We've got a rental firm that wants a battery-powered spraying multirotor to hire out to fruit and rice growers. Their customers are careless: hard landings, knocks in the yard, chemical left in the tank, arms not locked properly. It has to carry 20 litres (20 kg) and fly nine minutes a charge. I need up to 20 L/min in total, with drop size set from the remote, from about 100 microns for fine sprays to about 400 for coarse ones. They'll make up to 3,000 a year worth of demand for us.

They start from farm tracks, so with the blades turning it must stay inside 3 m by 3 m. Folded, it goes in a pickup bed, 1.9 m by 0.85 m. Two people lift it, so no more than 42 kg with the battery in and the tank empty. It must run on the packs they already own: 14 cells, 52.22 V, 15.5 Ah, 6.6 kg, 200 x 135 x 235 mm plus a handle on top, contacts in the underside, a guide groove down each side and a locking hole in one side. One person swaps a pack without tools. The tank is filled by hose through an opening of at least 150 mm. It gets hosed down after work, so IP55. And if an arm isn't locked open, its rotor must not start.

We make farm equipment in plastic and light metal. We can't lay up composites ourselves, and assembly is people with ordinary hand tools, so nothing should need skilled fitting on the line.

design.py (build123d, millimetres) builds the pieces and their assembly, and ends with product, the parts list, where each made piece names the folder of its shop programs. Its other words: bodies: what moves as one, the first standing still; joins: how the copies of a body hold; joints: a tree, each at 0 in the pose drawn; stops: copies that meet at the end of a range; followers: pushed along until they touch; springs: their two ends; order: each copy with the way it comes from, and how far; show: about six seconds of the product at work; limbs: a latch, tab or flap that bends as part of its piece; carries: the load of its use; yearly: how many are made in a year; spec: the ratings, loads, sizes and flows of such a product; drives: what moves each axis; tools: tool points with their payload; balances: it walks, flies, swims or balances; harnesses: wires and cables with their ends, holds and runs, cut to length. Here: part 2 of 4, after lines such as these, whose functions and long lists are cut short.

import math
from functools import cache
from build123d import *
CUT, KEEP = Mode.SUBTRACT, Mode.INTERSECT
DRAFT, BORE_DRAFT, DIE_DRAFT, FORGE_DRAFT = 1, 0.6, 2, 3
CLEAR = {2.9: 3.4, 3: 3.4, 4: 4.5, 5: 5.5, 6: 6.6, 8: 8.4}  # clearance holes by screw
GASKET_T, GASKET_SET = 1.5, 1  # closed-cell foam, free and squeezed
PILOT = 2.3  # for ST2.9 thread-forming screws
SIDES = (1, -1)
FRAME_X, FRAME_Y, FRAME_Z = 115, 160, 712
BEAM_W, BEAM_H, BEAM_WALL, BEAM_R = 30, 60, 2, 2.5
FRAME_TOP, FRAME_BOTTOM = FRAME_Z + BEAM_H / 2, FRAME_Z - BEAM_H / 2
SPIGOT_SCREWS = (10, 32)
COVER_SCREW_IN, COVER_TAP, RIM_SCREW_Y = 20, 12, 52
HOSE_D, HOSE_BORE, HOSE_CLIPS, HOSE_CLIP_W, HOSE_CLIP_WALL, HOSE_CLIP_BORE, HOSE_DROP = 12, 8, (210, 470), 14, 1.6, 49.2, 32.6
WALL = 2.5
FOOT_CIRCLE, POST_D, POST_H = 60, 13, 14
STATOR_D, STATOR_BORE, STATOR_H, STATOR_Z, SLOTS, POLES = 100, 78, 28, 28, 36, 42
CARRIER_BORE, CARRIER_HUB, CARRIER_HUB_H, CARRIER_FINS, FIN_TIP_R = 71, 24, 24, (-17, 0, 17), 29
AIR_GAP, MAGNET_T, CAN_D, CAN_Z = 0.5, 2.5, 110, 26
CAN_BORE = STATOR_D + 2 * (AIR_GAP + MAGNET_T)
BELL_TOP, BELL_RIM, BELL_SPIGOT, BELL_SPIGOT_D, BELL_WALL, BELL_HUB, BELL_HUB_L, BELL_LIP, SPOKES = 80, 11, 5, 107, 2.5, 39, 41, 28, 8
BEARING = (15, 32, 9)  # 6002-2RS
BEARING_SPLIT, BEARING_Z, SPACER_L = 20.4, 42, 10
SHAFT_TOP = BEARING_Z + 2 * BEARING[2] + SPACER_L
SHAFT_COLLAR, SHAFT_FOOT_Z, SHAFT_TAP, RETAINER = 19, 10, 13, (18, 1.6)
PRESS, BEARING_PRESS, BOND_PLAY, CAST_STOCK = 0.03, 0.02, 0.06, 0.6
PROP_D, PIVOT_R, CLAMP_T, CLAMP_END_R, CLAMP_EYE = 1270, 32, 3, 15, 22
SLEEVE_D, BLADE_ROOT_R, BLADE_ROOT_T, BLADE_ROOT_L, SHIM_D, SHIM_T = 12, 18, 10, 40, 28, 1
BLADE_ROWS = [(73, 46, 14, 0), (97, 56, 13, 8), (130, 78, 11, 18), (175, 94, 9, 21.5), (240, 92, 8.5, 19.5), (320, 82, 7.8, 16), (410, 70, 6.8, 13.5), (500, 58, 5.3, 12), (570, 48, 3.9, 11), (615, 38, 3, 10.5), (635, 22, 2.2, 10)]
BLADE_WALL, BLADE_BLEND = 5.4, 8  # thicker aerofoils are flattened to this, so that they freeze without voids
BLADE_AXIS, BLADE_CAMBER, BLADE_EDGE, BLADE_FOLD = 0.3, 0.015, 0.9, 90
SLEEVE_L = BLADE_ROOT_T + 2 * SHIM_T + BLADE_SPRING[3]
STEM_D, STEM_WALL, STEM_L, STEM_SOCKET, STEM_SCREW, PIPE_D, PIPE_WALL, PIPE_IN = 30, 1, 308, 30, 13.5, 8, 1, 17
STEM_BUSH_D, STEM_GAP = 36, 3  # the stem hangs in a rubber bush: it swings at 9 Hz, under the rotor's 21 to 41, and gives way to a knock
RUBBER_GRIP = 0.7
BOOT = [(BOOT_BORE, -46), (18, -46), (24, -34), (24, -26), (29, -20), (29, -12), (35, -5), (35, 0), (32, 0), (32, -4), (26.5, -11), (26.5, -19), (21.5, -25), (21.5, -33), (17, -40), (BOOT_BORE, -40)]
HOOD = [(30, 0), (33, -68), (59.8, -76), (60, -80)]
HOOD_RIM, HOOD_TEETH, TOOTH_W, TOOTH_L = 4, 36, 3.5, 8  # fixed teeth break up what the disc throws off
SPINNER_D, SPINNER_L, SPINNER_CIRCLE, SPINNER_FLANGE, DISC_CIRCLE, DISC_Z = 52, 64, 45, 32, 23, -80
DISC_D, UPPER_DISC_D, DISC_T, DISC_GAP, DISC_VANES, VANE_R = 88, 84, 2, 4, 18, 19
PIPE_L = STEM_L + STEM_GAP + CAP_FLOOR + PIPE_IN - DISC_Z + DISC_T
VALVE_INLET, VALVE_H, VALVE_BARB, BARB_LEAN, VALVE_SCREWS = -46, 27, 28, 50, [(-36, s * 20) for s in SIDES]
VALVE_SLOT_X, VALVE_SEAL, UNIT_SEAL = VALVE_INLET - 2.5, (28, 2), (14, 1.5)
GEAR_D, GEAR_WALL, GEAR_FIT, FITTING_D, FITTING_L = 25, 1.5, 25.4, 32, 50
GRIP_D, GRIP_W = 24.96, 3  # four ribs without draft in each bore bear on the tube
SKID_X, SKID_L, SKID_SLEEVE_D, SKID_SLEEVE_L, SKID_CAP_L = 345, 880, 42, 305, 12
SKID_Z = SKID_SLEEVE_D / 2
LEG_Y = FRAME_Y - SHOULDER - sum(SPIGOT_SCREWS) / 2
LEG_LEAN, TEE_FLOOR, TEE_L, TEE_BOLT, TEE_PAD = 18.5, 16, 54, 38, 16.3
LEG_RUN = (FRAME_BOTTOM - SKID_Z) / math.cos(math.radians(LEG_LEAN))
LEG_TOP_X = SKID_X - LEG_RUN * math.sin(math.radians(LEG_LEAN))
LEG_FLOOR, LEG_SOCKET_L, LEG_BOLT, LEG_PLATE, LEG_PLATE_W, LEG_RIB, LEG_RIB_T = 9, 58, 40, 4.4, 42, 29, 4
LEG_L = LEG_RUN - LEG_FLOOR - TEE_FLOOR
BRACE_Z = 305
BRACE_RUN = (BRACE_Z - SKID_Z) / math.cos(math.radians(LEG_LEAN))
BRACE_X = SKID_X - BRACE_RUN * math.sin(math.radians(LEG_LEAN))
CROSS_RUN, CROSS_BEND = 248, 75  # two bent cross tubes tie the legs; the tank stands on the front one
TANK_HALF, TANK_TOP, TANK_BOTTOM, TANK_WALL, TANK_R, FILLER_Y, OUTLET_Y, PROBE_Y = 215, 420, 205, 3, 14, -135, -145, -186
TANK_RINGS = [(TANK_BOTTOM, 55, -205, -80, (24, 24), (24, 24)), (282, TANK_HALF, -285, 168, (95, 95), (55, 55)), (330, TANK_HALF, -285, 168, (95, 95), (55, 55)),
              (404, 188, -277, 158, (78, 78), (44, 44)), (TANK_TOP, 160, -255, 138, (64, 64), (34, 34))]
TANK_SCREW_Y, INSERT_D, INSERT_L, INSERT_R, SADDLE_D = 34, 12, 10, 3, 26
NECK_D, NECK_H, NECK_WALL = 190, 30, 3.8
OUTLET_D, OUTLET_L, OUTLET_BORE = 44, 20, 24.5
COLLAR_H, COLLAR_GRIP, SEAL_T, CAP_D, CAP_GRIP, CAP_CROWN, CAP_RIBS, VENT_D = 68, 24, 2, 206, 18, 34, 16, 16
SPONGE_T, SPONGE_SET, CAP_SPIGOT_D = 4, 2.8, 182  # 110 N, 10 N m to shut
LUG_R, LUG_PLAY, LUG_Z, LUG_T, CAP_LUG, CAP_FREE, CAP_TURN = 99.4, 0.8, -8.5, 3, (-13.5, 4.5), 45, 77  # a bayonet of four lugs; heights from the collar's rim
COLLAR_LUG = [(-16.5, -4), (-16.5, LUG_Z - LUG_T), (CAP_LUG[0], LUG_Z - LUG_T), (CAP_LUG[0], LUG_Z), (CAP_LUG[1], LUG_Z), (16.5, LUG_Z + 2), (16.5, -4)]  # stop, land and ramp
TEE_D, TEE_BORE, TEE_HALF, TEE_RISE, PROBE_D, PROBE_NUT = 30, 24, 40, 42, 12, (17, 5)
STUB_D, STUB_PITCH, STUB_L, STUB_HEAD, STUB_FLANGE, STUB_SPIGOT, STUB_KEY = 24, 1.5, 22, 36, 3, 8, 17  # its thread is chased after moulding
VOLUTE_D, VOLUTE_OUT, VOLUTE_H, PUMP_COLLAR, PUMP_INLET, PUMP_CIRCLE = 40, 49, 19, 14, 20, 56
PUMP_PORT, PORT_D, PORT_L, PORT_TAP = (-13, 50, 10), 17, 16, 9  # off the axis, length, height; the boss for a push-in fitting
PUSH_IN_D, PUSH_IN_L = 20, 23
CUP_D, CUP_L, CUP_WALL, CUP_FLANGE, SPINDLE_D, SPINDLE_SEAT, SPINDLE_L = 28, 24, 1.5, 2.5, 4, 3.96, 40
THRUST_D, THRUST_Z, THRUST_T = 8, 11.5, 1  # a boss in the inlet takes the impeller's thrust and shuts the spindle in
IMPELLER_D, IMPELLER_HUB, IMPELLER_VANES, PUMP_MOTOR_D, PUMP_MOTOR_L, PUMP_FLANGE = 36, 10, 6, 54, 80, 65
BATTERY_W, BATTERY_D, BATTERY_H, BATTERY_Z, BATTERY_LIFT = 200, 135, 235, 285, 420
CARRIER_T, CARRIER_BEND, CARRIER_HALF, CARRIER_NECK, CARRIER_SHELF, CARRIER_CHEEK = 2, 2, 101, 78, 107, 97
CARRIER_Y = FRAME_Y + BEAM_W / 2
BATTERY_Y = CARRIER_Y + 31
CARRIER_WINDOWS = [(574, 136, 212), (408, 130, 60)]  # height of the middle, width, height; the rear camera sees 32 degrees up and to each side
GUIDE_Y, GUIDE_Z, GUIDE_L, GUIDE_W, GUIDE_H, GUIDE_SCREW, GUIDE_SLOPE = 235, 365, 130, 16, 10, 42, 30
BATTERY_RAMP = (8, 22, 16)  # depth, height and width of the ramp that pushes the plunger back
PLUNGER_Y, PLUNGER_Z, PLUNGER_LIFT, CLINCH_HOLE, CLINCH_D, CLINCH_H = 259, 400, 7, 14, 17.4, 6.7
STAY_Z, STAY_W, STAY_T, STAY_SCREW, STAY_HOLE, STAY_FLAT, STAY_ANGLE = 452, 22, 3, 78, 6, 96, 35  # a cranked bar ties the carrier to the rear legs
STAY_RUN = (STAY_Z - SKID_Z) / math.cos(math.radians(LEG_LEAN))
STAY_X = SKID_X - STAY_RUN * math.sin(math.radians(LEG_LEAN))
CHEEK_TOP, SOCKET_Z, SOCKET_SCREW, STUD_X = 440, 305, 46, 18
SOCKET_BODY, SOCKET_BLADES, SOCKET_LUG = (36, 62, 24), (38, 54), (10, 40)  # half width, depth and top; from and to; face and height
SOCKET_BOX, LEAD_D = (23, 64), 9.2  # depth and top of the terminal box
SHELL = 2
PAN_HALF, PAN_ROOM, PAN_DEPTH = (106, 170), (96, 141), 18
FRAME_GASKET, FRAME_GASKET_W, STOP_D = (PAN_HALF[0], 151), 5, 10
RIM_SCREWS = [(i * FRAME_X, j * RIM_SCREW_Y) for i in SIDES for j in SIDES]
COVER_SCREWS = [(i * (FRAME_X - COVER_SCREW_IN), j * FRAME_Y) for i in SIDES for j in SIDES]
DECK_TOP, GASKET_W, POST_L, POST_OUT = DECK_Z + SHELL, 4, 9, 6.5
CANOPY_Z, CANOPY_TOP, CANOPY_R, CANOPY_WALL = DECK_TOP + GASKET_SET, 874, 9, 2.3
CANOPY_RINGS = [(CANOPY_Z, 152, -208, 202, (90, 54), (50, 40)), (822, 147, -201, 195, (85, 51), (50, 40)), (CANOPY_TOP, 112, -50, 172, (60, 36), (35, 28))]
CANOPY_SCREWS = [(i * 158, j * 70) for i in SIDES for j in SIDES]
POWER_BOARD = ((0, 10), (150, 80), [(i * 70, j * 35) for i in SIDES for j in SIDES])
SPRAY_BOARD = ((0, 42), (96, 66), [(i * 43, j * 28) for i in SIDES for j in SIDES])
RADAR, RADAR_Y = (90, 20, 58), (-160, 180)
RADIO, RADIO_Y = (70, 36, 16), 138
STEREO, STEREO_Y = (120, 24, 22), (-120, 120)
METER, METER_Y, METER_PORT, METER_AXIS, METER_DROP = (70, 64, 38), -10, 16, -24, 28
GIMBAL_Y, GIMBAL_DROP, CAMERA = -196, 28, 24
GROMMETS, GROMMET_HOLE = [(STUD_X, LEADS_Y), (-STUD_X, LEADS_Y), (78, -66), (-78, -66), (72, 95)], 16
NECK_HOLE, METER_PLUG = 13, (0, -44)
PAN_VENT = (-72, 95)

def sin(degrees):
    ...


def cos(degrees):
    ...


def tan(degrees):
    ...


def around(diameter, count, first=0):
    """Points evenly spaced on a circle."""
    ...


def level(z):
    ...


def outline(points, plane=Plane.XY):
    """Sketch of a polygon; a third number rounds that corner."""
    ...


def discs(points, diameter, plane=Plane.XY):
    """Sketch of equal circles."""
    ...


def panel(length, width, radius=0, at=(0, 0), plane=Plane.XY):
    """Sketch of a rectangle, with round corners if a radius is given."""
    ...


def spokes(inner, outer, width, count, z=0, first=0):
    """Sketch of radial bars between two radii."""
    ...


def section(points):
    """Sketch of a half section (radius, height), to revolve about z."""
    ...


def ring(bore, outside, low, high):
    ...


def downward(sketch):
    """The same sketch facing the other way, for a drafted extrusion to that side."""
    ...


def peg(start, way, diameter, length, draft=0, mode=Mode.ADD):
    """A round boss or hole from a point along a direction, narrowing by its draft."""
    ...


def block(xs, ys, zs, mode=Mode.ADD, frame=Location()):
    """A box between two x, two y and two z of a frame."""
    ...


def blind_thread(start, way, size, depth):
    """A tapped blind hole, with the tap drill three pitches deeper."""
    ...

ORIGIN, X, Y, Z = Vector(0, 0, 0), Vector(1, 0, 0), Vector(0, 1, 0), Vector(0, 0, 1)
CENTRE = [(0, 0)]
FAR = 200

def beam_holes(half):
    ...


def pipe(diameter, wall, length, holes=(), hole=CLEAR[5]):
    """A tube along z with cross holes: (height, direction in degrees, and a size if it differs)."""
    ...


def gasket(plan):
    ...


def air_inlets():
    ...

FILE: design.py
def make_stator_carrier(cast=False):
    top, seat = STATOR_Z + STATOR_H, STATOR_BORE / 2 - 0.02
    with BuildPart() as part:
        revolve(section([(CARRIER_BORE / 2, 0), (seat + 2, 0), (seat + 1.4, STATOR_Z + CAST_STOCK), (seat + 0.8, STATOR_Z + CAST_STOCK), (seat + 0.3, top), (CARRIER_BORE / 2 + 1.6, top)]))
        peg(ORIGIN, Z, CARRIER_HUB + 2, CARRIER_HUB_H + CAST_STOCK, DIE_DRAFT)
        extrude(spokes(8, FOOT_CIRCLE / 2, 7, 4, first=45), POST_H - 2, taper=3)
        extrude(spokes(FOOT_CIRCLE / 2 - POST_D / 2, CARRIER_BORE / 2 + 2.5, POST_D, 4, first=45), POST_H, taper=DIE_DRAFT)
        for turn in CARRIER_FINS:
            extrude(spokes(FIN_TIP_R, CARRIER_BORE / 2 + 3, 3.6, 4, first=turn), top - 2, taper=1)
        add(air_inlets(), mode=CUT)
        for x, y in around(FOOT_CIRCLE, 4, 45):
            peg((x, y, POST_H), -Z, 4.7, POST_H, DIE_DRAFT, CUT)
        peg(Z * (CARRIER_HUB_H + CAST_STOCK), -Z, BEARING[0] - 0.6, CARRIER_HUB_H, 1.5, CUT)
        peg(ORIGIN, Z, RETAINER[0] + 2, SHAFT_FOOT_Z - 0.5, 3, CUT)
        if not cast:
            revolve(ring(2 * seat, STATOR_D, STATOR_Z, top), mode=CUT)
            peg(Z * CARRIER_HUB_H, Z, CARRIER_HUB + 4, 2, mode=CUT)
            revolve(section([(0, 0), (BEARING[0] / 2, 0), (BEARING[0] / 2, CARRIER_HUB_H - 0.6), (BEARING[0] / 2 + 0.6, CARRIER_HUB_H), (0, CARRIER_HUB_H)]), mode=CUT)
            extrude(discs(around(FOOT_CIRCLE, 4, 45), 6), POST_H, mode=CUT)
    return part.part


def make_motor_stator():
    with BuildPart() as part:
        with BuildSketch():
            Circle(STATOR_D / 2)
            Circle(STATOR_BORE / 2, mode=CUT)
            with PolarLocations(0, SLOTS, 180 / SLOTS):
                Polygon((41, -1.8), (48.5, -2.4), (48.5, -1), (51, -1), (51, 1), (48.5, 1), (48.5, 2.4), (41, 1.8), align=None, mode=CUT)
        extrude(amount=STATOR_H)
    return part.part


def make_stator_winding():
    with BuildPart() as part:
        extrude(spokes(41.5, 48, 6.6, SLOTS, -3), STATOR_H + 6)
        extrude(spokes(37, 49, 3.8, SLOTS), STATOR_H, mode=CUT)
        revolve(ring(85, 93, -5, -3))
    return part.part


def make_rotor_magnets():
    inner = STATOR_D + 2 * AIR_GAP
    with BuildPart() as part:
        revolve(ring(inner, CAN_BORE - 0.1, 0, STATOR_H + 1.5))
        extrude(spokes(inner / 2 - 1, CAN_D / 2, 1.2, POLES), STATOR_H, mode=CUT)
    return part.part


def can_bore():
    """The back iron's inside, from the bell's end down."""
    top = BELL_TOP - BELL_RIM - CAN_Z
    return [(BELL_SPIGOT_D / 2 + 0.4, top), (BELL_SPIGOT_D / 2, top - 0.4), (BELL_SPIGOT_D / 2, top - BELL_SPIGOT - 1), (CAN_BORE / 2, top - BELL_SPIGOT - 1.5), (CAN_BORE / 2, 0)]


def make_back_iron():
    with BuildPart() as part:
        revolve(section([*can_bore(), (CAN_D / 2, 0), (CAN_D / 2, can_bore()[0][1])]))
    return part.part


def make_rotor_bell(cast=False):
    """The top face lies at z = 0."""
    skirt, floor, inner = -BELL_RIM - BELL_SPIGOT, BEARING_Z - BELL_TOP, BELL_SPIGOT_D / 2 - BELL_WALL
    seat, spigot = (BEARING[1] - BEARING_PRESS) / 2, (BELL_SPIGOT_D - BOND_PLAY) / 2
    with BuildPart() as part:
        revolve(section([(seat - 0.3, CAST_STOCK), (CAN_D / 2 + 0.3, CAST_STOCK), (CAN_D / 2, -BELL_RIM - CAST_STOCK), (spigot + 0.7, -BELL_RIM - CAST_STOCK), (spigot + 0.4, skirt), (inner, skirt),
                         (inner - 0.6, -BELL_WALL, 1), (BELL_HUB / 2 + 0.8, -BELL_WALL, 1), (BELL_HUB / 2 - 0.4, -BELL_HUB_L), (BELL_LIP / 2 - 0.2, -BELL_HUB_L), (BELL_LIP / 2, floor + CAST_STOCK), (seat - 1.2, floor + CAST_STOCK)]))
        extrude(downward(spokes(BELL_HUB / 2 - 1, inner + 1.5, 3.2, SPOKES, -BELL_WALL + 1)), 9, taper=3)
        extrude(downward(discs(around(2 * PIVOT_R, 4), 16, level(-BELL_WALL + 1))), 14, taper=3)
        extrude(downward(discs(around(83, SPOKES, 180 / SPOKES), 14, level(CAST_STOCK))), BELL_WALL + CAST_STOCK, taper=5, mode=CUT)
        for x, y in around(2 * PIVOT_R, 4):
            peg((x, y, CAST_STOCK), -Z, 6.2, 18, DIE_DRAFT, CUT)
        if not cast:
            split(bisect_by=Plane.XY, keep=Keep.BOTTOM)
            revolve(section([(0, 0), (seat + 0.6, 0), (seat, -0.6), (seat, floor), (0, floor)]), mode=CUT)
            revolve(section([(spigot - 0.5, skirt), (spigot, skirt + 0.5), (spigot, -BELL_RIM), (CAN_D, -BELL_RIM), (CAN_D, skirt)]), mode=CUT)
            extrude(discs(around(2 * PIVOT_R, 4), 8), -18, mode=CUT)
    return part.part


def shaft_profile():
    """From the foot, which is pressed into the carrier, up to the bearings' journal."""
    foot, journal, top = (BEARING[0] + BEARING_PRESS) / 2, BEARING[0] / 2, SHAFT_TOP - 0.3
    return [(foot - 0.5, SHAFT_FOOT_Z), (foot, SHAFT_FOOT_Z + 1), (foot, CARRIER_HUB_H), (SHAFT_COLLAR / 2, CARRIER_HUB_H),
            (SHAFT_COLLAR / 2, BEARING_Z), (journal, BEARING_Z), (journal, top - 1), (journal - 0.5, top)]


def make_motor_shaft():
    profile = shaft_profile()
    with BuildPart() as part:
        revolve(section([(0, profile[0][1]), *profile, (0, profile[-1][1])]))
        blind_thread(Z * profile[0][1], Z, 6, SHAFT_TAP)
        blind_thread(Z * profile[-1][1], -Z, 6, SHAFT_TAP)
    return part.part


def collar(bore, outside, length):
    with BuildPart() as part:
        revolve(ring(bore, outside, 0, length))
    return part.part


def make_inner_spacer():
    return collar(BEARING[0] + 0.2, SHAFT_COLLAR, SPACER_L)


def make_outer_spacer():
    return collar(BELL_LIP, BEARING[1] - 0.2, SPACER_L)


# ---------------------------------------------------------------- propeller
def clamp_plan():
    reach = PIVOT_R + CLAMP_END_R / cos(45)
    return [(x, y, CLAMP_END_R) for x, y in around(2 * reach, 4)]


def make_hub_clamp():
    with BuildPart() as part:
        extrude(outline(clamp_plan()), CLAMP_T)
        extrude(discs(around(2 * PIVOT_R, 4), CLEAR[8]), CLAMP_T, mode=CUT)
        extrude(discs(CENTRE, CLAMP_EYE), CLAMP_T, mode=CUT)
    return part.part


def make_hub_sleeve():
    return collar(8.2, SLEEVE_D, SLEEVE_L)


def blade_point(row, share, side):
    """A point of an aerofoil, at a share of its chord: on its back (1), its face (-1) or its camber line (0)."""
    radius, chord, thick, angle = row
    inside = min(max(share, 0), 1)
    full = BLADE_EDGE + (thick - BLADE_EDGE) * 3.86 * inside ** 0.6 * (1 - inside) ** 1.8
    half = (full ** -BLADE_BLEND + (BLADE_WALL / cos(angle)) ** -BLADE_BLEND) ** (-1 / BLADE_BLEND) / 2
    along = max(BLADE_AXIS * chord, min(chord / 2, 23) * (radius < 150)) - share * chord
    up = 4 * BLADE_CAMBER * chord * min(angle / 8, 1) * inside * (1 - inside)
    return Vector(radius - PIVOT_R, along * cos(angle), along * sin(angle) + up + side * half)


def aerofoil(row):
    shares = (0, 0.015, 0.04, 0.1, 0.22, 0.4, 0.6, 0.8, 1)
    back, face = ([blade_point(row, s, side) for s in shares] for side in SIDES)
    return Face(Wire([Edge.make_spline(back, parameters=shares), Edge.make_line(back[-1], face[-1]), Edge.make_spline(face, parameters=shares), Edge.make_line(face[0], back[0])]))


@cache
def make_ccw_propeller_blade():
    half, back = PIVOT_R - SLEEVE_D / 2, BLADE_ROOT_R
    with BuildPart() as root:
        extrude(outline([(-back, -13.3, 17.5), (20, -half, 20), (BLADE_ROOT_L + 2, -half, 3), (BLADE_ROOT_L + 2, half, 3), (20, half, 20), (-back, 13.3, 17.5)]), BLADE_ROOT_T / 2, taper=DRAFT)
        with BuildSketch(level(BLADE_ROOT_T / 2), mode=Mode.PRIVATE) as cells:
            with Locations((28.5, 0)), GridLocations(12.4, 12, 2, 4):
                RectangleRounded(10, 9.6, 1.5)
            with PolarLocations(12.2, 10, 18):
                SlotOverall(6.8, 5)
            with Locations(*[(x, s * y) for x, y in ((5, 17.5), (12.5, 18), (13.6, 11)) for s in SIDES]):
                Circle(2.2)
        extrude(downward(cells.sketch), BLADE_ROOT_T / 2 - 1.75, taper=3, mode=CUT)
        mirror(about=Plane.XY)
    with BuildPart() as part:
        loft([aerofoil(row) for row in BLADE_ROWS])
        add(root.part)
        extrude(discs(CENTRE, SLEEVE_D + 0.2), BLADE_ROOT_T, both=True, mode=CUT)
    return part.part


def make_cw_propeller_blade():
    return mirror(make_ccw_propeller_blade(), Plane.XZ)


# ---------------------------------------------------------------- stem and atomizer
def make_stem():
    with BuildPart() as part:
        revolve(ring(STEM_D - 2 * STEM_WALL, STEM_D, 0, STEM_L))
        for z in (STEM_SCREW, STEM_L - STEM_SCREW):
            peg(Z * z, Y, PILOT, STEM_D, mode=CUT)
    return part.part


def make_stem_bush():
    with BuildPart() as part:
        revolve(ring(STEM_D, STEM_BUSH_D, 0, STEM_SOCKET - STEM_GAP))
        peg(Z * STEM_SCREW, Y, CLEAR[2.9], STEM_D, mode=CUT)
    return part.part


def make_feed_pipe():
    return pipe(PIPE_D, PIPE_WALL, PIPE_L)


def make_stem_boot():
    with BuildPart() as part:
        revolve(section(BOOT))
    return part.part


def make_atomizer_housing(moulded=False):
    (r0, z0), (r1, z1), (r2, z2), (r3, z3) = HOOD
    bore, socket = STEM_D / 2 - STEM_WALL, STEM_D / 2 + 0.05
    with BuildPart() as part:
        revolve(section([(bore, 0), (socket, 0), (socket + STEM_SOCKET * tan(BORE_DRAFT), STEM_SOCKET), (socket + WALL - 0.1, STEM_SOCKET), (socket + WALL + 0.4, z0), (r0, z0, 3.5), (r1, z1, 4), (r2, z2, 2), (r3, z3),
                         (r3 - HOOD_RIM, z3), (r2 - HOOD_RIM, z2 - 1.4), (r1 - SHELL, z1 - 1.9, 6), (r0 - SHELL, -WALL, 1), (bore, -WALL)]))
        extrude(downward(spokes(r3 - HOOD_RIM + 0.15, r3 - 0.15, TOOTH_W, HOOD_TEETH, z3)), TOOTH_L, taper=3)
        extrude(discs(around(SPINNER_CIRCLE, 2), CLEAR[3]), -WALL, mode=CUT)
        if not moulded:
            peg(Z * STEM_SCREW, Y, CLEAR[2.9], STEM_D, mode=CUT)
    return part.part


def make_atomizer_motor():
    with BuildPart() as part:
        revolve(ring(PIPE_D + 0.4, SPINNER_D, -WALL - SPINNER_L, -WALL))
        peg(Z * -12, -Z, 15.1, SPINNER_L, mode=CUT)
        revolve(ring(0, 31, -56.1, -19.9), mode=CUT)
        extrude(discs(around(SPINNER_CIRCLE, 2), 3, level(-WALL)), -7, mode=CUT)
    return part.part


def make_atomizer_spindle():
    with BuildPart() as part:
        revolve(ring(PIPE_D + 2, 15, DISC_Z, -13))
        revolve(ring(PIPE_D + 2, 30, -56, -20))
        revolve(ring(PIPE_D + 2, SPINNER_FLANGE, DISC_Z, DISC_Z + 8))
        extrude(discs(around(DISC_CIRCLE, 3), 3, level(DISC_Z)), 6, mode=CUT)
    return part.part


def make_upper_disc():
    with BuildPart() as part:
        revolve(ring(PIPE_D + 2, UPPER_DISC_D, -DISC_T, 0))
        revolve(ring(SPINNER_FLANGE + 0.1, SPINNER_FLANGE + 3.5, 0, 2.5))
        revolve(ring(56, 59, 0, 2.5))  # slinger
        revolve(ring(2 * VANE_R - 3, 2 * VANE_R + 0.16, -DISC_T - 1.5, -DISC_T))  # pilot for the lower disc's vanes
        extrude(discs(around(DISC_CIRCLE, 3), CLEAR[3]), -DISC_T, mode=CUT)
    return part.part


def make_lower_disc():
    with BuildPart() as part:
        peg(ORIGIN, -Z, DISC_D, DISC_T)
        extrude(spokes(VANE_R, UPPER_DISC_D / 2 - 1, 1.5, DISC_VANES), DISC_GAP, taper=2)
        extrude(discs(around(DISC_CIRCLE, 3), 7), DISC_GAP, taper=2)
        extrude(discs(around(DISC_CIRCLE, 3), CLEAR[3]), DISC_GAP, both=True, mode=CUT)
    return part.part


BARB_WAY = Vector(-sin(BARB_LEAN), 0, -cos(BARB_LEAN))


def seal_groove(seal, at, way):
    """The groove of an O-ring in a face, which leaves it squeezed by a quarter."""
    bore, cord = seal
    with BuildSketch(Plane(at, z_dir=way)) as groove:
        Circle(bore / 2 + 1.3 * cord)
        Circle(bore / 2 - 0.1, mode=CUT)
    extrude(groove.sketch, 0.75 * cord, mode=CUT)


def make_solenoid_valve():
    gallery = PIPE_IN + 4
    with BuildPart() as part:
        extrude(outline([(6.5, -6.5, 5), (6.5, 6.5, 5), (-14, 6.5), (-20, 12), (VALVE_INLET - 16, 12, 4), (VALVE_INLET - 16, -12, 4), (-20, -12), (-14, -6.5)]), VALVE_H)
        extrude(panel(10, 50, 4, (VALVE_SCREWS[0][0], 0)), 7)
        peg(X * VALVE_SLOT_X, Z, VALVE_SEAL[0] + 9, 4)
        peg((-18, 6, 12), Y, 22, 34)
        peg(X * VALVE_INLET - BARB_WAY * 9, BARB_WAY, HOSE_D, VALVE_BARB + 9)
        peg(X * VALVE_INLET - BARB_WAY * gallery / cos(BARB_LEAN), BARB_WAY, HOSE_BORE - 1, 3 * VALVE_BARB, mode=CUT)
        peg(Z * gallery, -X, 6, -VALVE_INLET - 20, mode=CUT)
        peg(ORIGIN, Z, 6.4, gallery + 4, mode=CUT)
        peg(ORIGIN, Z, PIPE_D, PIPE_IN, mode=CUT)
        extrude(discs(VALVE_SCREWS, 3), 7, mode=CUT)
        seal_groove(VALVE_SEAL, X * VALVE_SLOT_X, Z)
    return part.part


# ---------------------------------------------------------------- landing gear
LEG_HOLES = [(TEE_BOLT - TEE_FLOOR, 0), (CROSS_RUN - TEE_FLOOR, 90), (BRACE_RUN - TEE_FLOOR, 0), (STAY_RUN - TEE_FLOOR, 90), (LEG_RUN - LEG_BOLT - TEE_FLOOR, 90)]
SKID_HOLES = [(SKID_L / 2 + s * LEG_Y, 0) for s in SIDES]
BRACE_L = 2 * (LEG_Y - TEE_FLOOR)
BRACE_HOLES = [(BRACE_L / 2 + s * y, *drill) for s in SIDES for y, *drill in ((LEG_Y - TEE_BOLT, 0), (TANK_SCREW_Y, LEG_LEAN, CLEAR[6]))]  # wide holes take up the tank's shrinkage


def make_leg():
    return pipe(GEAR_D, GEAR_WALL, LEG_L, LEG_HOLES)


def make_skid():
    return pipe(GEAR_D, GEAR_WALL, SKID_L, SKID_HOLES)


def make_brace():
    return pipe(GEAR_D, GEAR_WALL, BRACE_L, BRACE_HOLES)


CROSS_Z = TANK_BOTTOM - GEAR_D / 2
CROSS_SLANT = (SKID_Z + CROSS_RUN * cos(LEG_LEAN) - CROSS_Z) / sin(LEG_LEAN)
CROSS_KNEE = SKID_X - CROSS_RUN * sin(LEG_LEAN) - CROSS_SLANT * cos(LEG_LEAN)
CROSS_END, CROSS_HOLE = ((CROSS_KNEE + (CROSS_SLANT - short) * cos(LEG_LEAN), (CROSS_SLANT - short) * sin(LEG_LEAN)) for short in (TEE_FLOOR, TEE_BOLT))
CROSS_HOLES = [(s * CROSS_HOLE[0], CROSS_HOLE[1]) for s in SIDES]


def make_cross_tube():
    """Its ends rise square to the legs."""
    x, y = CROSS_END
    with BuildPart() as part:
        with BuildLine() as path:
            FilletPolyline((-x, y), (-CROSS_KNEE, 0), (CROSS_KNEE, 0), (x, y), radius=CROSS_BEND)
        with BuildSketch(Plane(path.line @ 0, z_dir=path.line % 0)):
            Circle(GEAR_D / 2)
            Circle(GEAR_D / 2 - GEAR_WALL, mode=CUT)
        sweep()
        extrude(discs(CROSS_HOLES, CLEAR[5]), GEAR_D, both=True, mode=CUT)
    return part.part


def tube_seat(start, way, length):
    """The core of a drafted bore, less the four ribs that grip the tube."""
    with BuildPart() as part:
        peg(ORIGIN, Z, GEAR_FIT, length, -BORE_DRAFT)
        extrude(spokes(GRIP_D / 2, GEAR_D, GRIP_W, 4, first=45), length, mode=CUT)
    return Plane(start, x_dir=Z, z_dir=way) * part.part


def make_gear_tee():
    """The through tube runs along x, the branch along y, the bolts along z."""
    with BuildPart() as part:
        peg(X * -FITTING_L / 2, X, FITTING_D, FITTING_L)
        peg(ORIGIN, Y, FITTING_D - 0.6, TEE_L)
        for side in SIDES:
            for y in (0, TEE_BOLT):
                peg(Y * y, Z * side, 13, TEE_PAD, 3)
        for side in SIDES:
            add(tube_seat(ORIGIN, X * side, FITTING_L / 2), mode=CUT)
        add(tube_seat(Y * TEE_FLOOR, Y, TEE_L), mode=CUT)
        peg(Y * TEE_FLOOR, -Y, GEAR_D - 2 * GEAR_WALL, TEE_FLOOR, DRAFT, CUT)
        for side in SIDES:
            for y in (0, TEE_BOLT):
                peg((0, y, side * 10), Z * side, CLEAR[5], TEE_PAD, -DRAFT, CUT)
    return part.part


SOCKET_BEAM = Rot(0, 0, -LEG_LEAN)
SOCKET_FACE = FRAME_X + BEAM_W / 2 - LEG_TOP_X
SOCKET_HOLES = [Plane(SOCKET_BEAM).from_local_coords((SOCKET_FACE + LEG_PLATE, BEAM_H / 2, s * (SPIGOT_SCREWS[1] - SPIGOT_SCREWS[0]) / 2)) for s in SIDES]


def leg_socket_core(length):
    """The leg's bore, and the hollow between its shoulder and the slanted roof."""
    with BuildPart() as part:
        peg(Y * -LEG_FLOOR, Y, GEAR_D - 2 * GEAR_WALL, 2 * LEG_FLOOR, DRAFT)
        block((-FAR, FAR), (-WALL, FAR), (-FAR, FAR), CUT, SOCKET_BEAM)
        add(tube_seat(Y * -LEG_FLOOR, -Y, length))
    return part.part


def make_leg_socket(moulded=False):
    """The origin is where the leg's axis, y, meets the beam's underside; x points outward."""
    face, top, frame = SOCKET_FACE, BEAM_H - 3, Plane(SOCKET_BEAM)
    angle = outline([(-17.5, 0), (-17.5, -LEG_PLATE), (20, -LEG_PLATE), (20, 0), (face + LEG_PLATE, 0, 2), (face + LEG_PLATE, top), (face, top), (face, 0)], frame)
    rib = outline([(face + 1, -1), (20, -42), (face + LEG_RIB - 3, -42), (face + LEG_RIB, -36, 5), (face + LEG_RIB, BEAM_H / 2 + 3, 10), (face + LEG_PLATE + 4, top - 1), (face + 1, top - 1)], frame)
    with BuildPart() as part:
        peg(Y * 10, -Y, FITTING_D, LEG_SOCKET_L + 10)
        block((-FAR, FAR), (-LEG_PLATE / 2, FAR), (-FAR, FAR), CUT, SOCKET_BEAM)
        for sketch, width in ((angle, LEG_PLATE_W), (rib, LEG_RIB_T)):
            extrude(sketch, width / 2, taper=BORE_DRAFT)
            extrude(downward(sketch), width / 2, taper=BORE_DRAFT)
        for side in SIDES:
            peg(Y * -LEG_BOLT, Z * side, 13, TEE_PAD, 3)
            peg((0, -LEG_BOLT, side * 10), Z * side, CLEAR[5], TEE_PAD, -DRAFT, CUT)
        add(leg_socket_core(LEG_SOCKET_L), mode=CUT)
        for at in SOCKET_HOLES * (not moulded):
            peg(at + frame.x_dir, -frame.x_dir, CLEAR[6], 2 * LEG_PLATE, mode=CUT)
    return part.part


def make_skid_sleeve():
    return collar(GEAR_D - RUBBER_GRIP, SKID_SLEEVE_D, SKID_SLEEVE_L)


def make_skid_cap():
    bore, outside = (GEAR_D + RUBBER_GRIP) / 2 - GEAR_WALL, SKID_SLEEVE_D / 2 - 0.5
    with BuildPart() as part:
        revolve(section([(bore - 4, -18), (bore - 1, -18), (bore, -15), (bore, 0), (outside, 0), (outside - 1, SKID_CAP_L / 2, 3), (bore - 2, SKID_CAP_L, 8), (0, SKID_CAP_L), (0, SKID_CAP_L - 5), (bore - 4.5, SKID_CAP_L - 5, 3)]))
    return part.part


def make_tank_saddle():
    reach = BRACE_X - TANK_HALF
    with BuildPart() as part:
        peg(ORIGIN, Z, SADDLE_D, reach - 5, DRAFT)
        peg(Z * WALL, Z, SADDLE_D - 2 * WALL - 0.5, reach, -BORE_DRAFT, CUT)
        peg(ORIGIN, Z, INSERT_D, reach - 5, BORE_DRAFT)
        peg((0, -SADDLE_D, reach), Y, GEAR_D, 2 * SADDLE_D, mode=CUT)
        peg(ORIGIN, Z, CLEAR[5], reach, -BORE_DRAFT, CUT)
    return part.part


# ---------------------------------------------------------------- tank, filler, pumps
def octagon(row):
    z, half, front, rear, (fx, fy), (rx, ry) = row
    right = [(half - fx, front), (half, front + fy), (half, rear - ry), (half - rx, rear)]
    return [Vector(x, y, z) for x, y in right + [(-x, y) for x, y in right[::-1]]]


def faceted(rings, radius, inset=0, open_below=False):
    """A convex body with flat facets between eight-sided rings, and round edges."""
    low, high = rings[0][0] + (-2 * radius if open_below else radius), rings[-1][0] - radius
    with BuildPart() as part:
        block((-2 * FAR, 2 * FAR), (-2 * FAR, 2 * FAR), (low, high))
        for under, over in zip(map(octagon, rings), map(octagon, rings[1:])):
            for k in range(8):
                normal = (under[k] - under[k - 1]).cross((over[k] + over[k - 1]) / 2 - under[k]).normalized()
                split(bisect_by=Plane(under[k] - normal * radius, z_dir=normal), keep=Keep.BOTTOM)
        offset(amount=radius - inset, kind=Kind.ARC)
    return part.part


def tank_body(inset=0):
    """The tank's outside or, set in by the wall, its room."""
    with BuildPart() as part:
        add(faceted(TANK_RINGS, TANK_R, inset))
        peg((0, FILLER_Y, TANK_TOP - 10), Z, NECK_D - 2 * inset, NECK_H + 10 + inset)
        peg((0, OUTLET_Y, TANK_BOTTOM + 10), -Z, OUTLET_D - 2 * inset, OUTLET_L + 10 - inset)
        rims = part.edges().filter_by(GeomType.CIRCLE).filter_by(lambda e: e.is_closed).sort_by(Axis.Z)
        fillet(rims[1:3], 3 + inset)
        for side in SIDES:
            for y in (TANK_SCREW_Y, -TANK_SCREW_Y):
                peg((side * TANK_HALF, y, BRACE_Z), X * -side, INSERT_D + 2 * inset, INSERT_L + inset, mode=CUT)
        fillet([e for e in part.edges().filter_by(GeomType.CIRCLE) if e.is_closed and abs(abs(e.arc_center.X) - TANK_HALF + INSERT_L + inset) < 0.01], INSERT_R + inset)
    return part.part


def make_tank():
    with BuildPart() as part:
        add(tank_body())
        add(tank_body(TANK_WALL), mode=CUT)
        peg((0, OUTLET_Y, TANK_BOTTOM), -Z, OUTLET_BORE, OUTLET_L, mode=CUT)
        peg((0, PROBE_Y, TANK_BOTTOM), Z, PROBE_D + 0.5, 2 * TANK_WALL, mode=CUT)
    return part.part


def make_tank_insert():
    with BuildPart() as part:
        peg(ORIGIN, -Z, INSERT_D, INSERT_L)
        fillet(part.edges().sort_by(Axis.Z)[0], INSERT_R)
        peg(ORIGIN, -Z, 5, INSERT_L - 1, mode=CUT)
    return part.part


def make_filler_collar():
    """Spin-welded onto the tank's neck; the ribs take the drive."""
    neck, out = NECK_D / 2, CAP_D / 2
    with BuildPart() as lug:
        extrude(outline([(y, COLLAR_H + z) for y, z in COLLAR_LUG], Plane.YZ), CAP_D / 2)
        revolve(section([(neck - 1, COLLAR_H - 20), (LUG_R + 0.1, COLLAR_H - 20), (LUG_R - 0.25, COLLAR_H), (neck - 1, COLLAR_H)]), mode=KEEP)
    with BuildPart() as part:
        revolve(section([(neck + COLLAR_GRIP * tan(BORE_DRAFT), -COLLAR_GRIP), (out + 4, -COLLAR_GRIP), (out + 4, WALL - COLLAR_GRIP), (neck + WALL + 0.4, WALL + 0.2 - COLLAR_GRIP), (neck + WALL, WALL), (neck + 1, WALL),
                         (neck + 0.25, COLLAR_H), (neck - NECK_WALL + 0.7, COLLAR_H), (neck - NECK_WALL, WALL), (neck - 10, WALL), (neck - 10, 0), (neck, 0)]))
        extrude(spokes(neck + 1.2, out + 3.5, 3, CAP_RIBS, WALL - COLLAR_GRIP - 0.5, 180 / CAP_RIBS), COLLAR_GRIP, taper=DRAFT)
        with PolarLocations(0, 4):
            add(lug.part)
    return part.part


def cap_windows():
    """The openings over the cap's lugs, outside its seal."""
    inner, outer, low = NECK_D / 2 + 0.4 + LUG_PLAY, LUG_R + LUG_PLAY + 0.3, LUG_Z - SPONGE_SET
    with BuildPart() as part:
        for turn in range(0, 360, 90):
            loft([panel(outer - inner + more, CAP_LUG[1] - CAP_LUG[0] + more, at=((inner + outer) / 2, sum(CAP_LUG) / 2), plane=level(z).rotated((0, 0, turn))) for z, more in ((low, 0), (WALL, 1.2))])
    return part.part


def make_filler_cap():
    out, skirt, spigot = CAP_D / 2, LUG_R + LUG_PLAY, CAP_SPIGOT_D / 2
    with BuildPart() as part:
        revolve(section([(skirt + 0.2, -CAP_GRIP), (out + 4, -CAP_GRIP), (out + 4, WALL - CAP_GRIP), (out + 0.2, WALL - CAP_GRIP), (out, WALL), (spigot, WALL), (spigot - 2, CAP_CROWN, 12), (VENT_D / 2, CAP_CROWN),
                         (VENT_D / 2, CAP_CROWN - WALL), (spigot - 2 - WALL, CAP_CROWN - WALL, 9), (spigot - 2, -8), (spigot - 0.1, -8), (spigot, 0), (skirt, 0)]))
        extrude(spokes(out - 1, out + 3.5, 3, CAP_RIBS, WALL - CAP_GRIP, 180 / CAP_RIBS), CAP_GRIP, taper=DRAFT)
        for turn in range(0, 360, 90):
            block((NECK_D / 2 + 0.4 + LUG_PLAY, skirt + 1), CAP_LUG, (-LUG_T, 0), frame=Pos(0, 0, LUG_Z - SPONGE_SET) * Rot(0, 0, turn))
        add(cap_windows(), mode=CUT)
    return part.part


def make_strainer():
    lip = NECK_D / 2 - 10.2
    with BuildPart() as part:
        revolve(section([(lip + 5, 0), (lip + 5, 2), (lip - 1, 2), (lip - 1, -3), (lip - 21, -89), (0, -89), (0, -90), (lip - 20, -90), (lip, -3), (lip, 0)]))
        extrude(spokes(18, 54, 7, 12, -91), 3, mode=CUT)
    return part.part


def grommet(hole, bore, wall):
    with BuildPart() as part:
        revolve(section([(bore / 2, -2), (hole / 2 + 2, -2), (hole / 2 + 2, 0), (hole / 2, 0), (hole / 2, wall), (hole / 2 + 2, wall), (hole / 2 + 2, wall + 2), (bore / 2, wall + 2)]))
    return part.part


def make_outlet_stub(moulded=False):
    """A bulkhead screw: it goes down through the sump's floor into the tee, and is turned by a hexagon key."""
    out, bore, top = STUB_D / 2, STUB_KEY / 2 - 0.2, STUB_FLANGE + STUB_SPIGOT
    with BuildPart() as part:
        revolve(section([(bore, top), (out - 0.1, top), (out, STUB_FLANGE), (STUB_HEAD / 2, STUB_FLANGE), (STUB_HEAD / 2, 0), (out + 0.4, 0), (out + 0.15, -STUB_L), (bore + 0.35, -STUB_L)]))
        with BuildSketch(level(top), mode=Mode.PRIVATE) as key:
            RegularPolygon(STUB_KEY / 2 + 0.2, 6, major_radius=False)
        extrude(downward(key.sketch), top - 1, taper=BORE_DRAFT, mode=CUT)
        if not moulded:
            revolve(ring(STUB_D, STUB_HEAD, -STUB_L, 0), mode=CUT)
    return part.part


def make_outlet_filter():
    """A thimble of mesh in a rubber cage."""
    bore = (STUB_D - RUBBER_GRIP) / 2
    with BuildPart() as part:
        revolve(section([(bore, 0), (bore + 2.5, 0), (bore + 2.5, 40, 2), (0, 40), (0, 38), (bore, 38)]))
        extrude(spokes(bore - 2, bore + 4, 6, 8, STUB_SPIGOT + 2), 24, mode=CUT)
    return part.part


def make_outlet_tee(moulded=False):
    """The pump housings are socket-welded on along x, the tank lies toward +y."""
    neck = (TEE_D - 1) / 2
    with BuildPart() as part:
        peg(X * -TEE_HALF, X, TEE_D, 2 * TEE_HALF)
        revolve(outline([(0, 0), (neck, 0), (neck, TEE_RISE - 5), (STUB_HEAD / 2, TEE_RISE - 3), (STUB_HEAD / 2, TEE_RISE), (0, TEE_RISE)]), Axis.Y)
        peg(ORIGIN, -Y, PROBE_D + 7, TEE_D / 2 + 8)
        for side in SIDES:
            peg(X * side * TEE_HALF, X * -side, TEE_BORE + 0.4, TEE_HALF, BORE_DRAFT, CUT)
        peg(Y * TEE_RISE, -Y, STUB_D - STUB_PITCH, TEE_RISE, BORE_DRAFT, CUT)
        peg(ORIGIN, -Y, PROBE_D - 2 * moulded, TEE_D, -BORE_DRAFT * moulded, CUT)
        if not moulded:
            peg(Y * TEE_RISE, -Y, STUB_D, STUB_L, mode=CUT)
            peg(Y * TEE_RISE, -Y, STUB_D - STUB_PITCH, STUB_L + 3 * STUB_PITCH, mode=CUT)
    return part.part


def make_drain_plug():
    with BuildPart() as part:
        with BuildSketch():
            RegularPolygon(9, 6, major_radius=False)
        extrude(amount=10)
        peg(ORIGIN, -Z, PROBE_D, 11)
    return part.part


def make_level_sensor():
    with BuildPart() as part:
        add(make_drain_plug())
        peg(Z * -11, -Z, 8, 3.5, 45)
    return part.part


def make_hose_fitting():
    with BuildPart() as part:
        with BuildSketch():
            RegularPolygon(PORT_D / 2, 6, major_radius=False)
        extrude(amount=6)
        peg(Z * 6, Z, PUSH_IN_D, PUSH_IN_L - 4)
        peg(ORIGIN, -Z, PROBE_D, PORT_TAP - 2)
        Hole(HOSE_BORE / 2)
    return part.part

def make_pump_housing(moulded=False):
    off, reach, high = PUMP_PORT
    room, out, socket = VOLUTE_D / 2, VOLUTE_OUT / 2, TEE_D / 2
    with BuildPart() as part:
        revolve(section([(0, -PUMP_COLLAR), (socket + WALL, -PUMP_COLLAR), (socket + WALL + 0.3, 0), (out - 1, 0), (out, high), (out - 0.3, VOLUTE_H), (0, VOLUTE_H)]))
        extrude(downward(spokes(socket + 1, socket + 5.5, 2.4, 12)), PUMP_COLLAR - 1, taper=DRAFT)
        extrude(discs(around(PUMP_CIRCLE, 4), 8.2, level(high)), VOLUTE_H - high, taper=DRAFT)
        peg((off, 0, high), Y, HOSE_D, reach)
        peg(PUMP_PORT, -Y, PORT_D, PORT_L)
        revolve(section([(0, -PUMP_COLLAR), (socket + PUMP_COLLAR * tan(BORE_DRAFT), -PUMP_COLLAR), (socket, 0), (PUMP_INLET / 2, 0), (PUMP_INLET / 2, WALL), (room - 0.2, WALL), (room, VOLUTE_H - 1.6),
                         (room + 2.6, VOLUTE_H - 1.6), (room + 2.6, VOLUTE_H), (0, VOLUTE_H)]), mode=CUT)  # seat of an O-ring 40 x 2
        extrude(spokes(2.5, PUMP_INLET / 2 + 1, WALL, 3), WALL, taper=DRAFT)
        peg(ORIGIN, Z, THRUST_D + 0.4, THRUST_Z, DRAFT)
        peg(ORIGIN, Z, SPINDLE_D, THRUST_Z - 5, DRAFT, CUT)
        peg(Z * THRUST_Z, -Z, SPINDLE_D + 0.5, 3, DRAFT, CUT)
        peg((off, reach, high), -Y, HOSE_BORE - 0.2, reach, BORE_DRAFT, CUT)
        peg(PUMP_PORT, -Y, PROBE_D - 1, PORT_TAP + 3, BORE_DRAFT * moulded, CUT)
        if not moulded:
            peg(PUMP_PORT, -Y, PROBE_D, PORT_TAP, mode=CUT)
        for x, y in around(PUMP_CIRCLE, 4):
            peg((x, y, high), Z, CLEAR[3], VOLUTE_H, -DRAFT, CUT)
    return part.part


def make_pump_cup(moulded=False):
    out, room, seat = CUP_D / 2, CUP_D / 2 - CUP_WALL, SPINDLE_SEAT / 2 - 0.2 * moulded
    with BuildPart() as part:
        revolve(section([(room + 0.3, 0), (VOLUTE_D / 2 - 2, 0), (VOLUTE_D / 2 - 2, -2.8), (VOLUTE_D / 2 - 0.1, -2.8), (VOLUTE_D / 2 - 0.1, 0), (PUMP_FLANGE / 2, 0), (PUMP_FLANGE / 2, CUP_FLANGE), (out + 0.3, CUP_FLANGE),
                         (out, CUP_L), (4.2, CUP_L), (4, CUP_L + 8), (0, CUP_L + 8), (0, CUP_L + 6), (seat, CUP_L + 6), (seat, CUP_L - 3), (4, CUP_L - 3), (4, CUP_L - CUP_WALL), (room, CUP_L - CUP_WALL)]))
        extrude(discs(around(PUMP_CIRCLE, 4), CLEAR[3]), CUP_FLANGE, mode=CUT)
    return part.part


def make_impeller(moulded=False):
    """The back of the vanes' disc lies at z = 0."""
    with BuildPart() as part:
        peg(ORIGIN, -Z, IMPELLER_D - 1, 2)
        peg(ORIGIN, Z, IMPELLER_HUB + 0.2, 24.7, BORE_DRAFT)
        extrude(downward(spokes(6, IMPELLER_D / 2 - 1, 2, IMPELLER_VANES, -2)), 9.5, taper=DRAFT)
        peg(Z * -2, Z, SPINDLE_D, 27, BORE_DRAFT, CUT)
        if not moulded:
            Hole(SPINDLE_D / 2 + 0.1)
    return part.part


def make_pump_motor():
    with BuildPart() as part:
        peg(ORIGIN, Z, PUMP_MOTOR_D, PUMP_MOTOR_L)
        fillet(part.edges().sort_by(Axis.Z)[-1], 4)
        peg(ORIGIN, Z, PUMP_FLANGE, 8)
        revolve(section([(0, 0), (21, 0), (21, 36), (4.05, 36), (4.05, 43.9), (14.5, 43.9), (14.5, 68.1), (4.05, 68.1), (4.05, 76), (0, 76)]), mode=CUT)
        extrude(discs(around(PUMP_CIRCLE, 4), 3), 7, mode=CUT)
    return part.part


def make_pump_coupling():
    """The motor's rotor with the outer magnet ring of the coupling."""
    with BuildPart() as part:
        revolve(section([(15.2, 1), (20, 1), (20, 34), (4, 34), (4, 44), (14, 44), (14, 68), (4, 68), (4, 75), (0, 75), (0, 31), (15.2, 31)]))
    return part.part


# ---------------------------------------------------------------- battery
def carrier_cheek():
    """A side flange: (y, z) from its bend round to its bend."""
    bend, top = CARRIER_Y + CARRIER_T + CARRIER_BEND, FRAME_BOTTOM - 8
    return [(bend, BATTERY_Z + 10), (CARRIER_Y + CARRIER_CHEEK, BATTERY_Z + 10, 6), (CARRIER_Y + CARRIER_CHEEK, CHEEK_TOP, 20), (CARRIER_Y + 24, top, 5), (bend, top)]


def carrier_back():
    """The flat of the back: (x, z), the right half from the bottom up."""
    edge = CARRIER_HALF - CARRIER_BEND
    return [(edge - 8, BATTERY_Z + CARRIER_BEND), (edge - 8, BATTERY_Z + 10), (edge, BATTERY_Z + 10), (edge, FRAME_BOTTOM - 8), (CARRIER_NECK, FRAME_BOTTOM - 8, 5), (CARRIER_NECK, FRAME_Z + 20, 5)]


CARRIER_HOLES = [([(x, FRAME_Z) for x in beam_holes(FRAME_X)], CLEAR[6]), ([(s * SOCKET_SCREW, SOCKET_Z) for s in SIDES], CLEAR[5]), ([(s * STAY_SCREW, STAY_Z) for s in SIDES], STAY_HOLE)]
GUIDE_HOLES = [(GUIDE_Y, GUIDE_Z + s * GUIDE_SCREW) for s in SIDES]


def make_battery_carrier():
    back, bend_y, edge = carrier_back(), CARRIER_Y + CARRIER_T + CARRIER_BEND, CARRIER_HALF - CARRIER_BEND
    face, cheek = Plane.XZ.offset(-CARRIER_Y), Plane.YZ.offset(CARRIER_HALF)
    low, high = back[2][1], back[3][1]
    with BuildPart() as part:
        extrude(outline(carrier_cheek(), cheek), CARRIER_T)
        extrude(discs(GUIDE_HOLES, CLEAR[2.9], cheek), CARRIER_T, mode=CUT)
        revolve(panel(CARRIER_T, high - low, at=(CARRIER_Y + CARRIER_T / 2, (low + high) / 2), plane=Plane.YZ.offset(edge)), Axis((edge, bend_y, 0), Z), 90)
        mirror(about=Plane.YZ)
        extrude(outline(back + [(-p[0], *p[1:]) for p in back[::-1]], face), -CARRIER_T)
        revolve(panel(2 * back[0][0], CARRIER_T, at=(0, CARRIER_Y + CARRIER_T / 2), plane=level(back[0][1])), Axis((0, bend_y, back[0][1]), X), 90)
        extrude(outline([(-back[0][0], bend_y), (back[0][0], bend_y), (back[0][0], CARRIER_Y + CARRIER_SHELF, 10), (-back[0][0], CARRIER_Y + CARRIER_SHELF, 10)], level(BATTERY_Z)), -CARRIER_T)
        for z, width, height in CARRIER_WINDOWS:
            extrude(panel(width, height, 12, (0, z), face), -CARRIER_T, mode=CUT)
        for points, size in CARRIER_HOLES:
            extrude(discs(points, size, face), -CARRIER_T, mode=CUT)
        extrude(discs([(PLUNGER_Y, PLUNGER_Z)], CLINCH_HOLE, cheek), CARRIER_T, mode=CUT)
    return part.part


STAY_CRANK = CARRIER_Y - STAY_T - LEG_Y - GEAR_D / 2


def make_battery_stay():
    """The face against the carrier lies at y = 0; the inside radii equal the thickness."""
    knee, shift, end = STAY_FLAT + STAY_CRANK / tan(STAY_ANGLE), STAY_T * tan(STAY_ANGLE / 2), STAY_X + STAY_W / 2
    with BuildPart() as part:
        extrude(outline([(0, -STAY_T), (STAY_FLAT - shift, -STAY_T, STAY_T), (knee - shift, -STAY_CRANK - STAY_T, 2 * STAY_T), (end, -STAY_CRANK - STAY_T),
                         (end, -STAY_CRANK), (knee, -STAY_CRANK, STAY_T), (STAY_FLAT, 0, 2 * STAY_T), (0, 0)]), STAY_W / 2, both=True)
        for x in (STAY_SCREW, STAY_X):
            peg(X * x, -Y, STAY_HOLE, FAR, mode=CUT)
        mirror(about=Plane.YZ)
    return part.part


def guide_body(inset=0):
    """A rail with sloping ends or, set in by the wall, its hollow."""
    end, high = GUIDE_L / 2 + SHELL - inset / sin(GUIDE_SLOPE), GUIDE_H + 1
    with BuildPart() as part:
        extrude(panel(GUIDE_L - 4 * inset, GUIDE_W - 2 * inset, GUIDE_W / 2 - 0.5 - inset), GUIDE_H - inset, taper=DRAFT)
        extrude(section([(-end, 0), (end, 0), (end - high / tan(GUIDE_SLOPE), high), (high / tan(GUIDE_SLOPE) - end, high)]), GUIDE_W, both=True, mode=KEEP)
    return part.part


def make_battery_guide():
    with BuildPart() as part:
        add(guide_body())
        add(guide_body(SHELL), mode=CUT)
        for x in (-GUIDE_SCREW, 0, GUIDE_SCREW):
            extrude(downward(panel(1.8, GUIDE_W - 2, at=(x, 0), plane=level(GUIDE_H - 1))), GUIDE_H - 1, taper=DRAFT)
        for side in SIDES:
            peg(X * side * GUIDE_SCREW, Z, POST_OUT, GUIDE_H - 1, -DRAFT)
            peg(X * side * GUIDE_SCREW, Z, PILOT, GUIDE_H - 2, mode=CUT)
    return part.part


SOCKET_AT, BLADE_ROW = Pos(0, CARRIER_Y + CARRIER_T, SOCKET_Z), range(-25, 26, 10)
SIGNAL_PINS, LID_SCREWS = [(x, SOCKET_BLADES[1] + 4) for x in (-5, 0, 5)], (32, 54)


def make_battery():
    half, depth, crown = SOCKET_BODY
    middle, top = BATTERY_Y + BATTERY_D / 2, BATTERY_Z + BATTERY_H
    with BuildPart() as part:
        extrude(panel(BATTERY_W, BATTERY_D, 12, (0, middle), level(BATTERY_Z)), BATTERY_H)
        chamfer(part.edges().group_by(Axis.Z)[-1], 8)
        chamfer(part.edges().group_by(Axis.Z)[0], 4)
        extrude(outline([(BATTERY_W / 2 - BATTERY_RAMP[0], BATTERY_Z), (BATTERY_W / 2, BATTERY_Z), (BATTERY_W / 2, BATTERY_Z + BATTERY_RAMP[1])], Plane.XZ.offset(-PLUNGER_Y)), BATTERY_RAMP[2] / 2, both=True, mode=CUT)
        extrude(outline([(-70, top), (-58, top + 36, 10), (58, top + 36, 10), (70, top), (56, top), (48, top + 24, 5), (-48, top + 24, 5), (-56, top)], Plane.XZ.offset(-middle)), 11, both=True)
        block((-half - 1, half + 1), (0, depth + 1), (-FAR, crown + 0.5), CUT, SOCKET_AT)
        for x in BLADE_ROW:
            block((x - 1, x + 1), SOCKET_BLADES, (crown - 14, crown + 0.5), frame=SOCKET_AT)
        extrude(discs(SIGNAL_PINS, 1.5, Plane(SOCKET_AT).offset(crown + 0.5)), -8)
        for side in SIDES:
            block((side * (CARRIER_HALF - GUIDE_H - 0.3), side * CARRIER_HALF), (GUIDE_Y - GUIDE_W / 2 - 0.2, GUIDE_Y + GUIDE_W / 2 + 0.2), (BATTERY_Z, CHEEK_TOP), CUT)
        for x in range(-70, 71, 20):
            block((x - 4, x + 4), (BATTERY_Y + BATTERY_D - 4, BATTERY_Y + BATTERY_D), (BATTERY_Z + 25, top - 50), CUT)
        peg((CARRIER_HALF, PLUNGER_Y, PLUNGER_Z), -X, 6.2, 8, mode=CUT)
        peg((0, middle + 38, top), Z, 16, 1.5)
    return part.part


def make_battery_socket():
    """Each terminal lies in a cell of its own."""
    (half, depth, crown), (box, top), (face, high) = SOCKET_BODY, SOCKET_BOX, SOCKET_LUG
    with BuildPart() as part:
        block((-half, half), (0, depth), (-12, crown))
        block((-half, half), (0, box), (crown, top))
        block((-SOCKET_SCREW - 8, SOCKET_SCREW + 8), (0, 10), (-10, 10))
        for x in BLADE_ROW:
            block((x - 1.1, x + 1.1), (SOCKET_BLADES[0] - 0.5, SOCKET_BLADES[1] + 0.5), (crown - 16, crown), CUT)
        extrude(discs(SIGNAL_PINS, 1.7, level(crown)), -9, mode=CUT)
        for x in (STUD_X, -STUD_X):
            block((x - 12, x + 12), (face, box), (crown + 3, top - 3), CUT)
            extrude(panel(LEAD_D + 2, 2 * LEAD_D, LEAD_D / 2, (x, face - 1 + LEAD_D), level(top)), high + 8 - top, mode=CUT)
            peg((x, face, high), -Y, 6, face - 2, mode=CUT)
        for side in SIDES:
            peg(X * side * SOCKET_SCREW, Y, 5, 10, mode=CUT)
        for z in LID_SCREWS:
            peg((0, box, z), -Y, 3, 8, mode=CUT)
    return part.part


def make_terminal_lid():
    """Its tongues shut the leads' notches."""
    (half, _, crown), (box, top) = SOCKET_BODY, SOCKET_BOX
    with BuildPart() as part:
        block((-half, half), (box, box + SHELL), (crown + 0.3, top))
        for x in (STUD_X, -STUD_X):
            block((x - LEAD_D / 2, x + LEAD_D / 2), (SOCKET_LUG[0] + LEAD_D + 1.5, box), (top - 3, top))
        for z in LID_SCREWS:
            peg((0, box, z), Y, CLEAR[3], SHELL, mode=CUT)
    return part.part


def make_clinch_nut():
    with BuildPart() as part:
        revolve(ring(10, CLINCH_D, -CLINCH_H, 0))
        revolve(ring(10, CLINCH_HOLE + 2 * PRESS, 0.2 - CARRIER_T - CLINCH_H, -CLINCH_H))
    return part.part


def make_plunger_body():
    with BuildPart() as part:
        with BuildSketch():
            RegularPolygon(7, 6, major_radius=False)
        extrude(amount=18)
        peg(ORIGIN, -Z, 10, CARRIER_T + CLINCH_H)
        Hole(2.55)
        revolve(ring(0, 8.2, 3, 5 + PLUNGER_LIFT), mode=CUT)
    return part.part


def make_plunger_pin():
    with BuildPart() as part:
        revolve(section([(0, -9 - CLINCH_H), (2.5, -9 - CLINCH_H, 1), (2.5, 3), (4, 3), (4, 5), (2.5, 5), (2.5, 18), (6, 18), (6, 26), (10.5, 29), (10.5, 34, 2), (0, 34)]))
    return part.part


# ---------------------------------------------------------------- covers, boards, sensors
def placed_holes(layout):
    (x, y), _, holes = layout
    return [(x + u, y + v) for u, v in holes]


def ears(size, y):
    return [(s * (size[0] / 2 + 5), y) for s in SIDES]


DECK_POSTS = placed_holes(SPRAY_BOARD) + [p for y in RADAR_Y for p in ears(RADAR, y)] + ears(RADIO, RADIO_Y)
PAN_SCREWS = [(s * 45, y) for y in STEREO_Y for s in SIDES] + [(s * 25, METER_Y) for s in SIDES]
GIMBAL_SCREWS = [(s * 14, GIMBAL_Y + 4) for s in SIDES]
GIMBAL_PLUG = (0, GIMBAL_Y + 4)
PAN_PLUGS = [(0, y) for y in STEREO_Y] + [(METER_PLUG[0], METER_Y + METER_PLUG[1])]


def posts(points, z):
    for x, y in points:
        peg((x, y, z), Z, POST_OUT, POST_L, DRAFT)
        peg((x, y, z + POST_L), -Z, PILOT, POST_L, mode=CUT)


def cover_stops(z, way):
    """Pads round a cover's screws, which leave its gasket squeezed by a third."""
    for points, size, hole in ((COVER_SCREWS, STOP_D, CLEAR[5] + 0.5), (RIM_SCREWS, POST_OUT + 1, CLEAR[2.9] + 0.4)):
        extrude(discs(points, size, level(z)), way * GASKET_SET)
        extrude(discs(points, hole, level(z)), SHELL, both=True, mode=CUT)


def frame_gasket_plan():
    with BuildSketch() as plan:
        RectangleRounded(*(2 * half for half in FRAME_GASKET), 14)
        offset(amount=-FRAME_GASKET_W, mode=CUT)
    return plan.sketch


def make_frame_gasket():
    return gasket(frame_gasket_plan())


def make_belly_pan():
    """The floor's underside lies at z = 0."""
    with BuildPart() as part:
        extrude(downward(panel(2 * (PAN_ROOM[0] + SHELL), 2 * (PAN_ROOM[1] + SHELL), 16, plane=level(PAN_DEPTH))), PAN_DEPTH, taper=6)
        fillet(part.edges().group_by(Axis.Z)[0], 4.5)
        extrude(panel(2 * PAN_HALF[0], 2 * PAN_HALF[1], 8, plane=level(PAN_DEPTH)), -SHELL)
        for side in SIDES:
            extrude(panel(2 * FRAME_X + 12, 20, 5, (0, side * RIM_SCREW_Y), level(PAN_DEPTH)), -SHELL)
        extrude(downward(panel(2 * PAN_ROOM[0], 2 * PAN_ROOM[1], 16 - SHELL, plane=level(PAN_DEPTH))), PAN_DEPTH - SHELL, taper=6, mode=CUT)
        fillet(part.faces().filter_by(Plane.XY).sort_by(Axis.Z)[1].edges(), 2)
        posts(placed_holes(POWER_BOARD), SHELL)
        cover_stops(PAN_DEPTH, 1)
        extrude(discs([PAN_VENT], VENT_D + 8), WALL)
        for points, size in ((PAN_SCREWS, CLEAR[3]), (PAN_PLUGS, NECK_HOLE), (GROMMETS, GROMMET_HOLE), ([PAN_VENT], VENT_D)):
            extrude(discs(points, size), PAN_DEPTH, mode=CUT)
    return part.part


def canopy_plan(inset=None):
    """The canopy's foot with its four ears; with an inset, only a band of that width."""
    foot = outline([(p.X, p.Y, CANOPY_R) for p in octagon(CANOPY_RINGS[0])])
    with BuildSketch() as plan:
        add(foot)
        offset(amount=1)
        with Locations(*[(x - math.copysign(3, x), y) for x, y in CANOPY_SCREWS]):
            RectangleRounded(18, 16, 4)
        if inset:
            add(offset(foot, -inset, mode=Mode.PRIVATE), mode=CUT)
    return plan.sketch
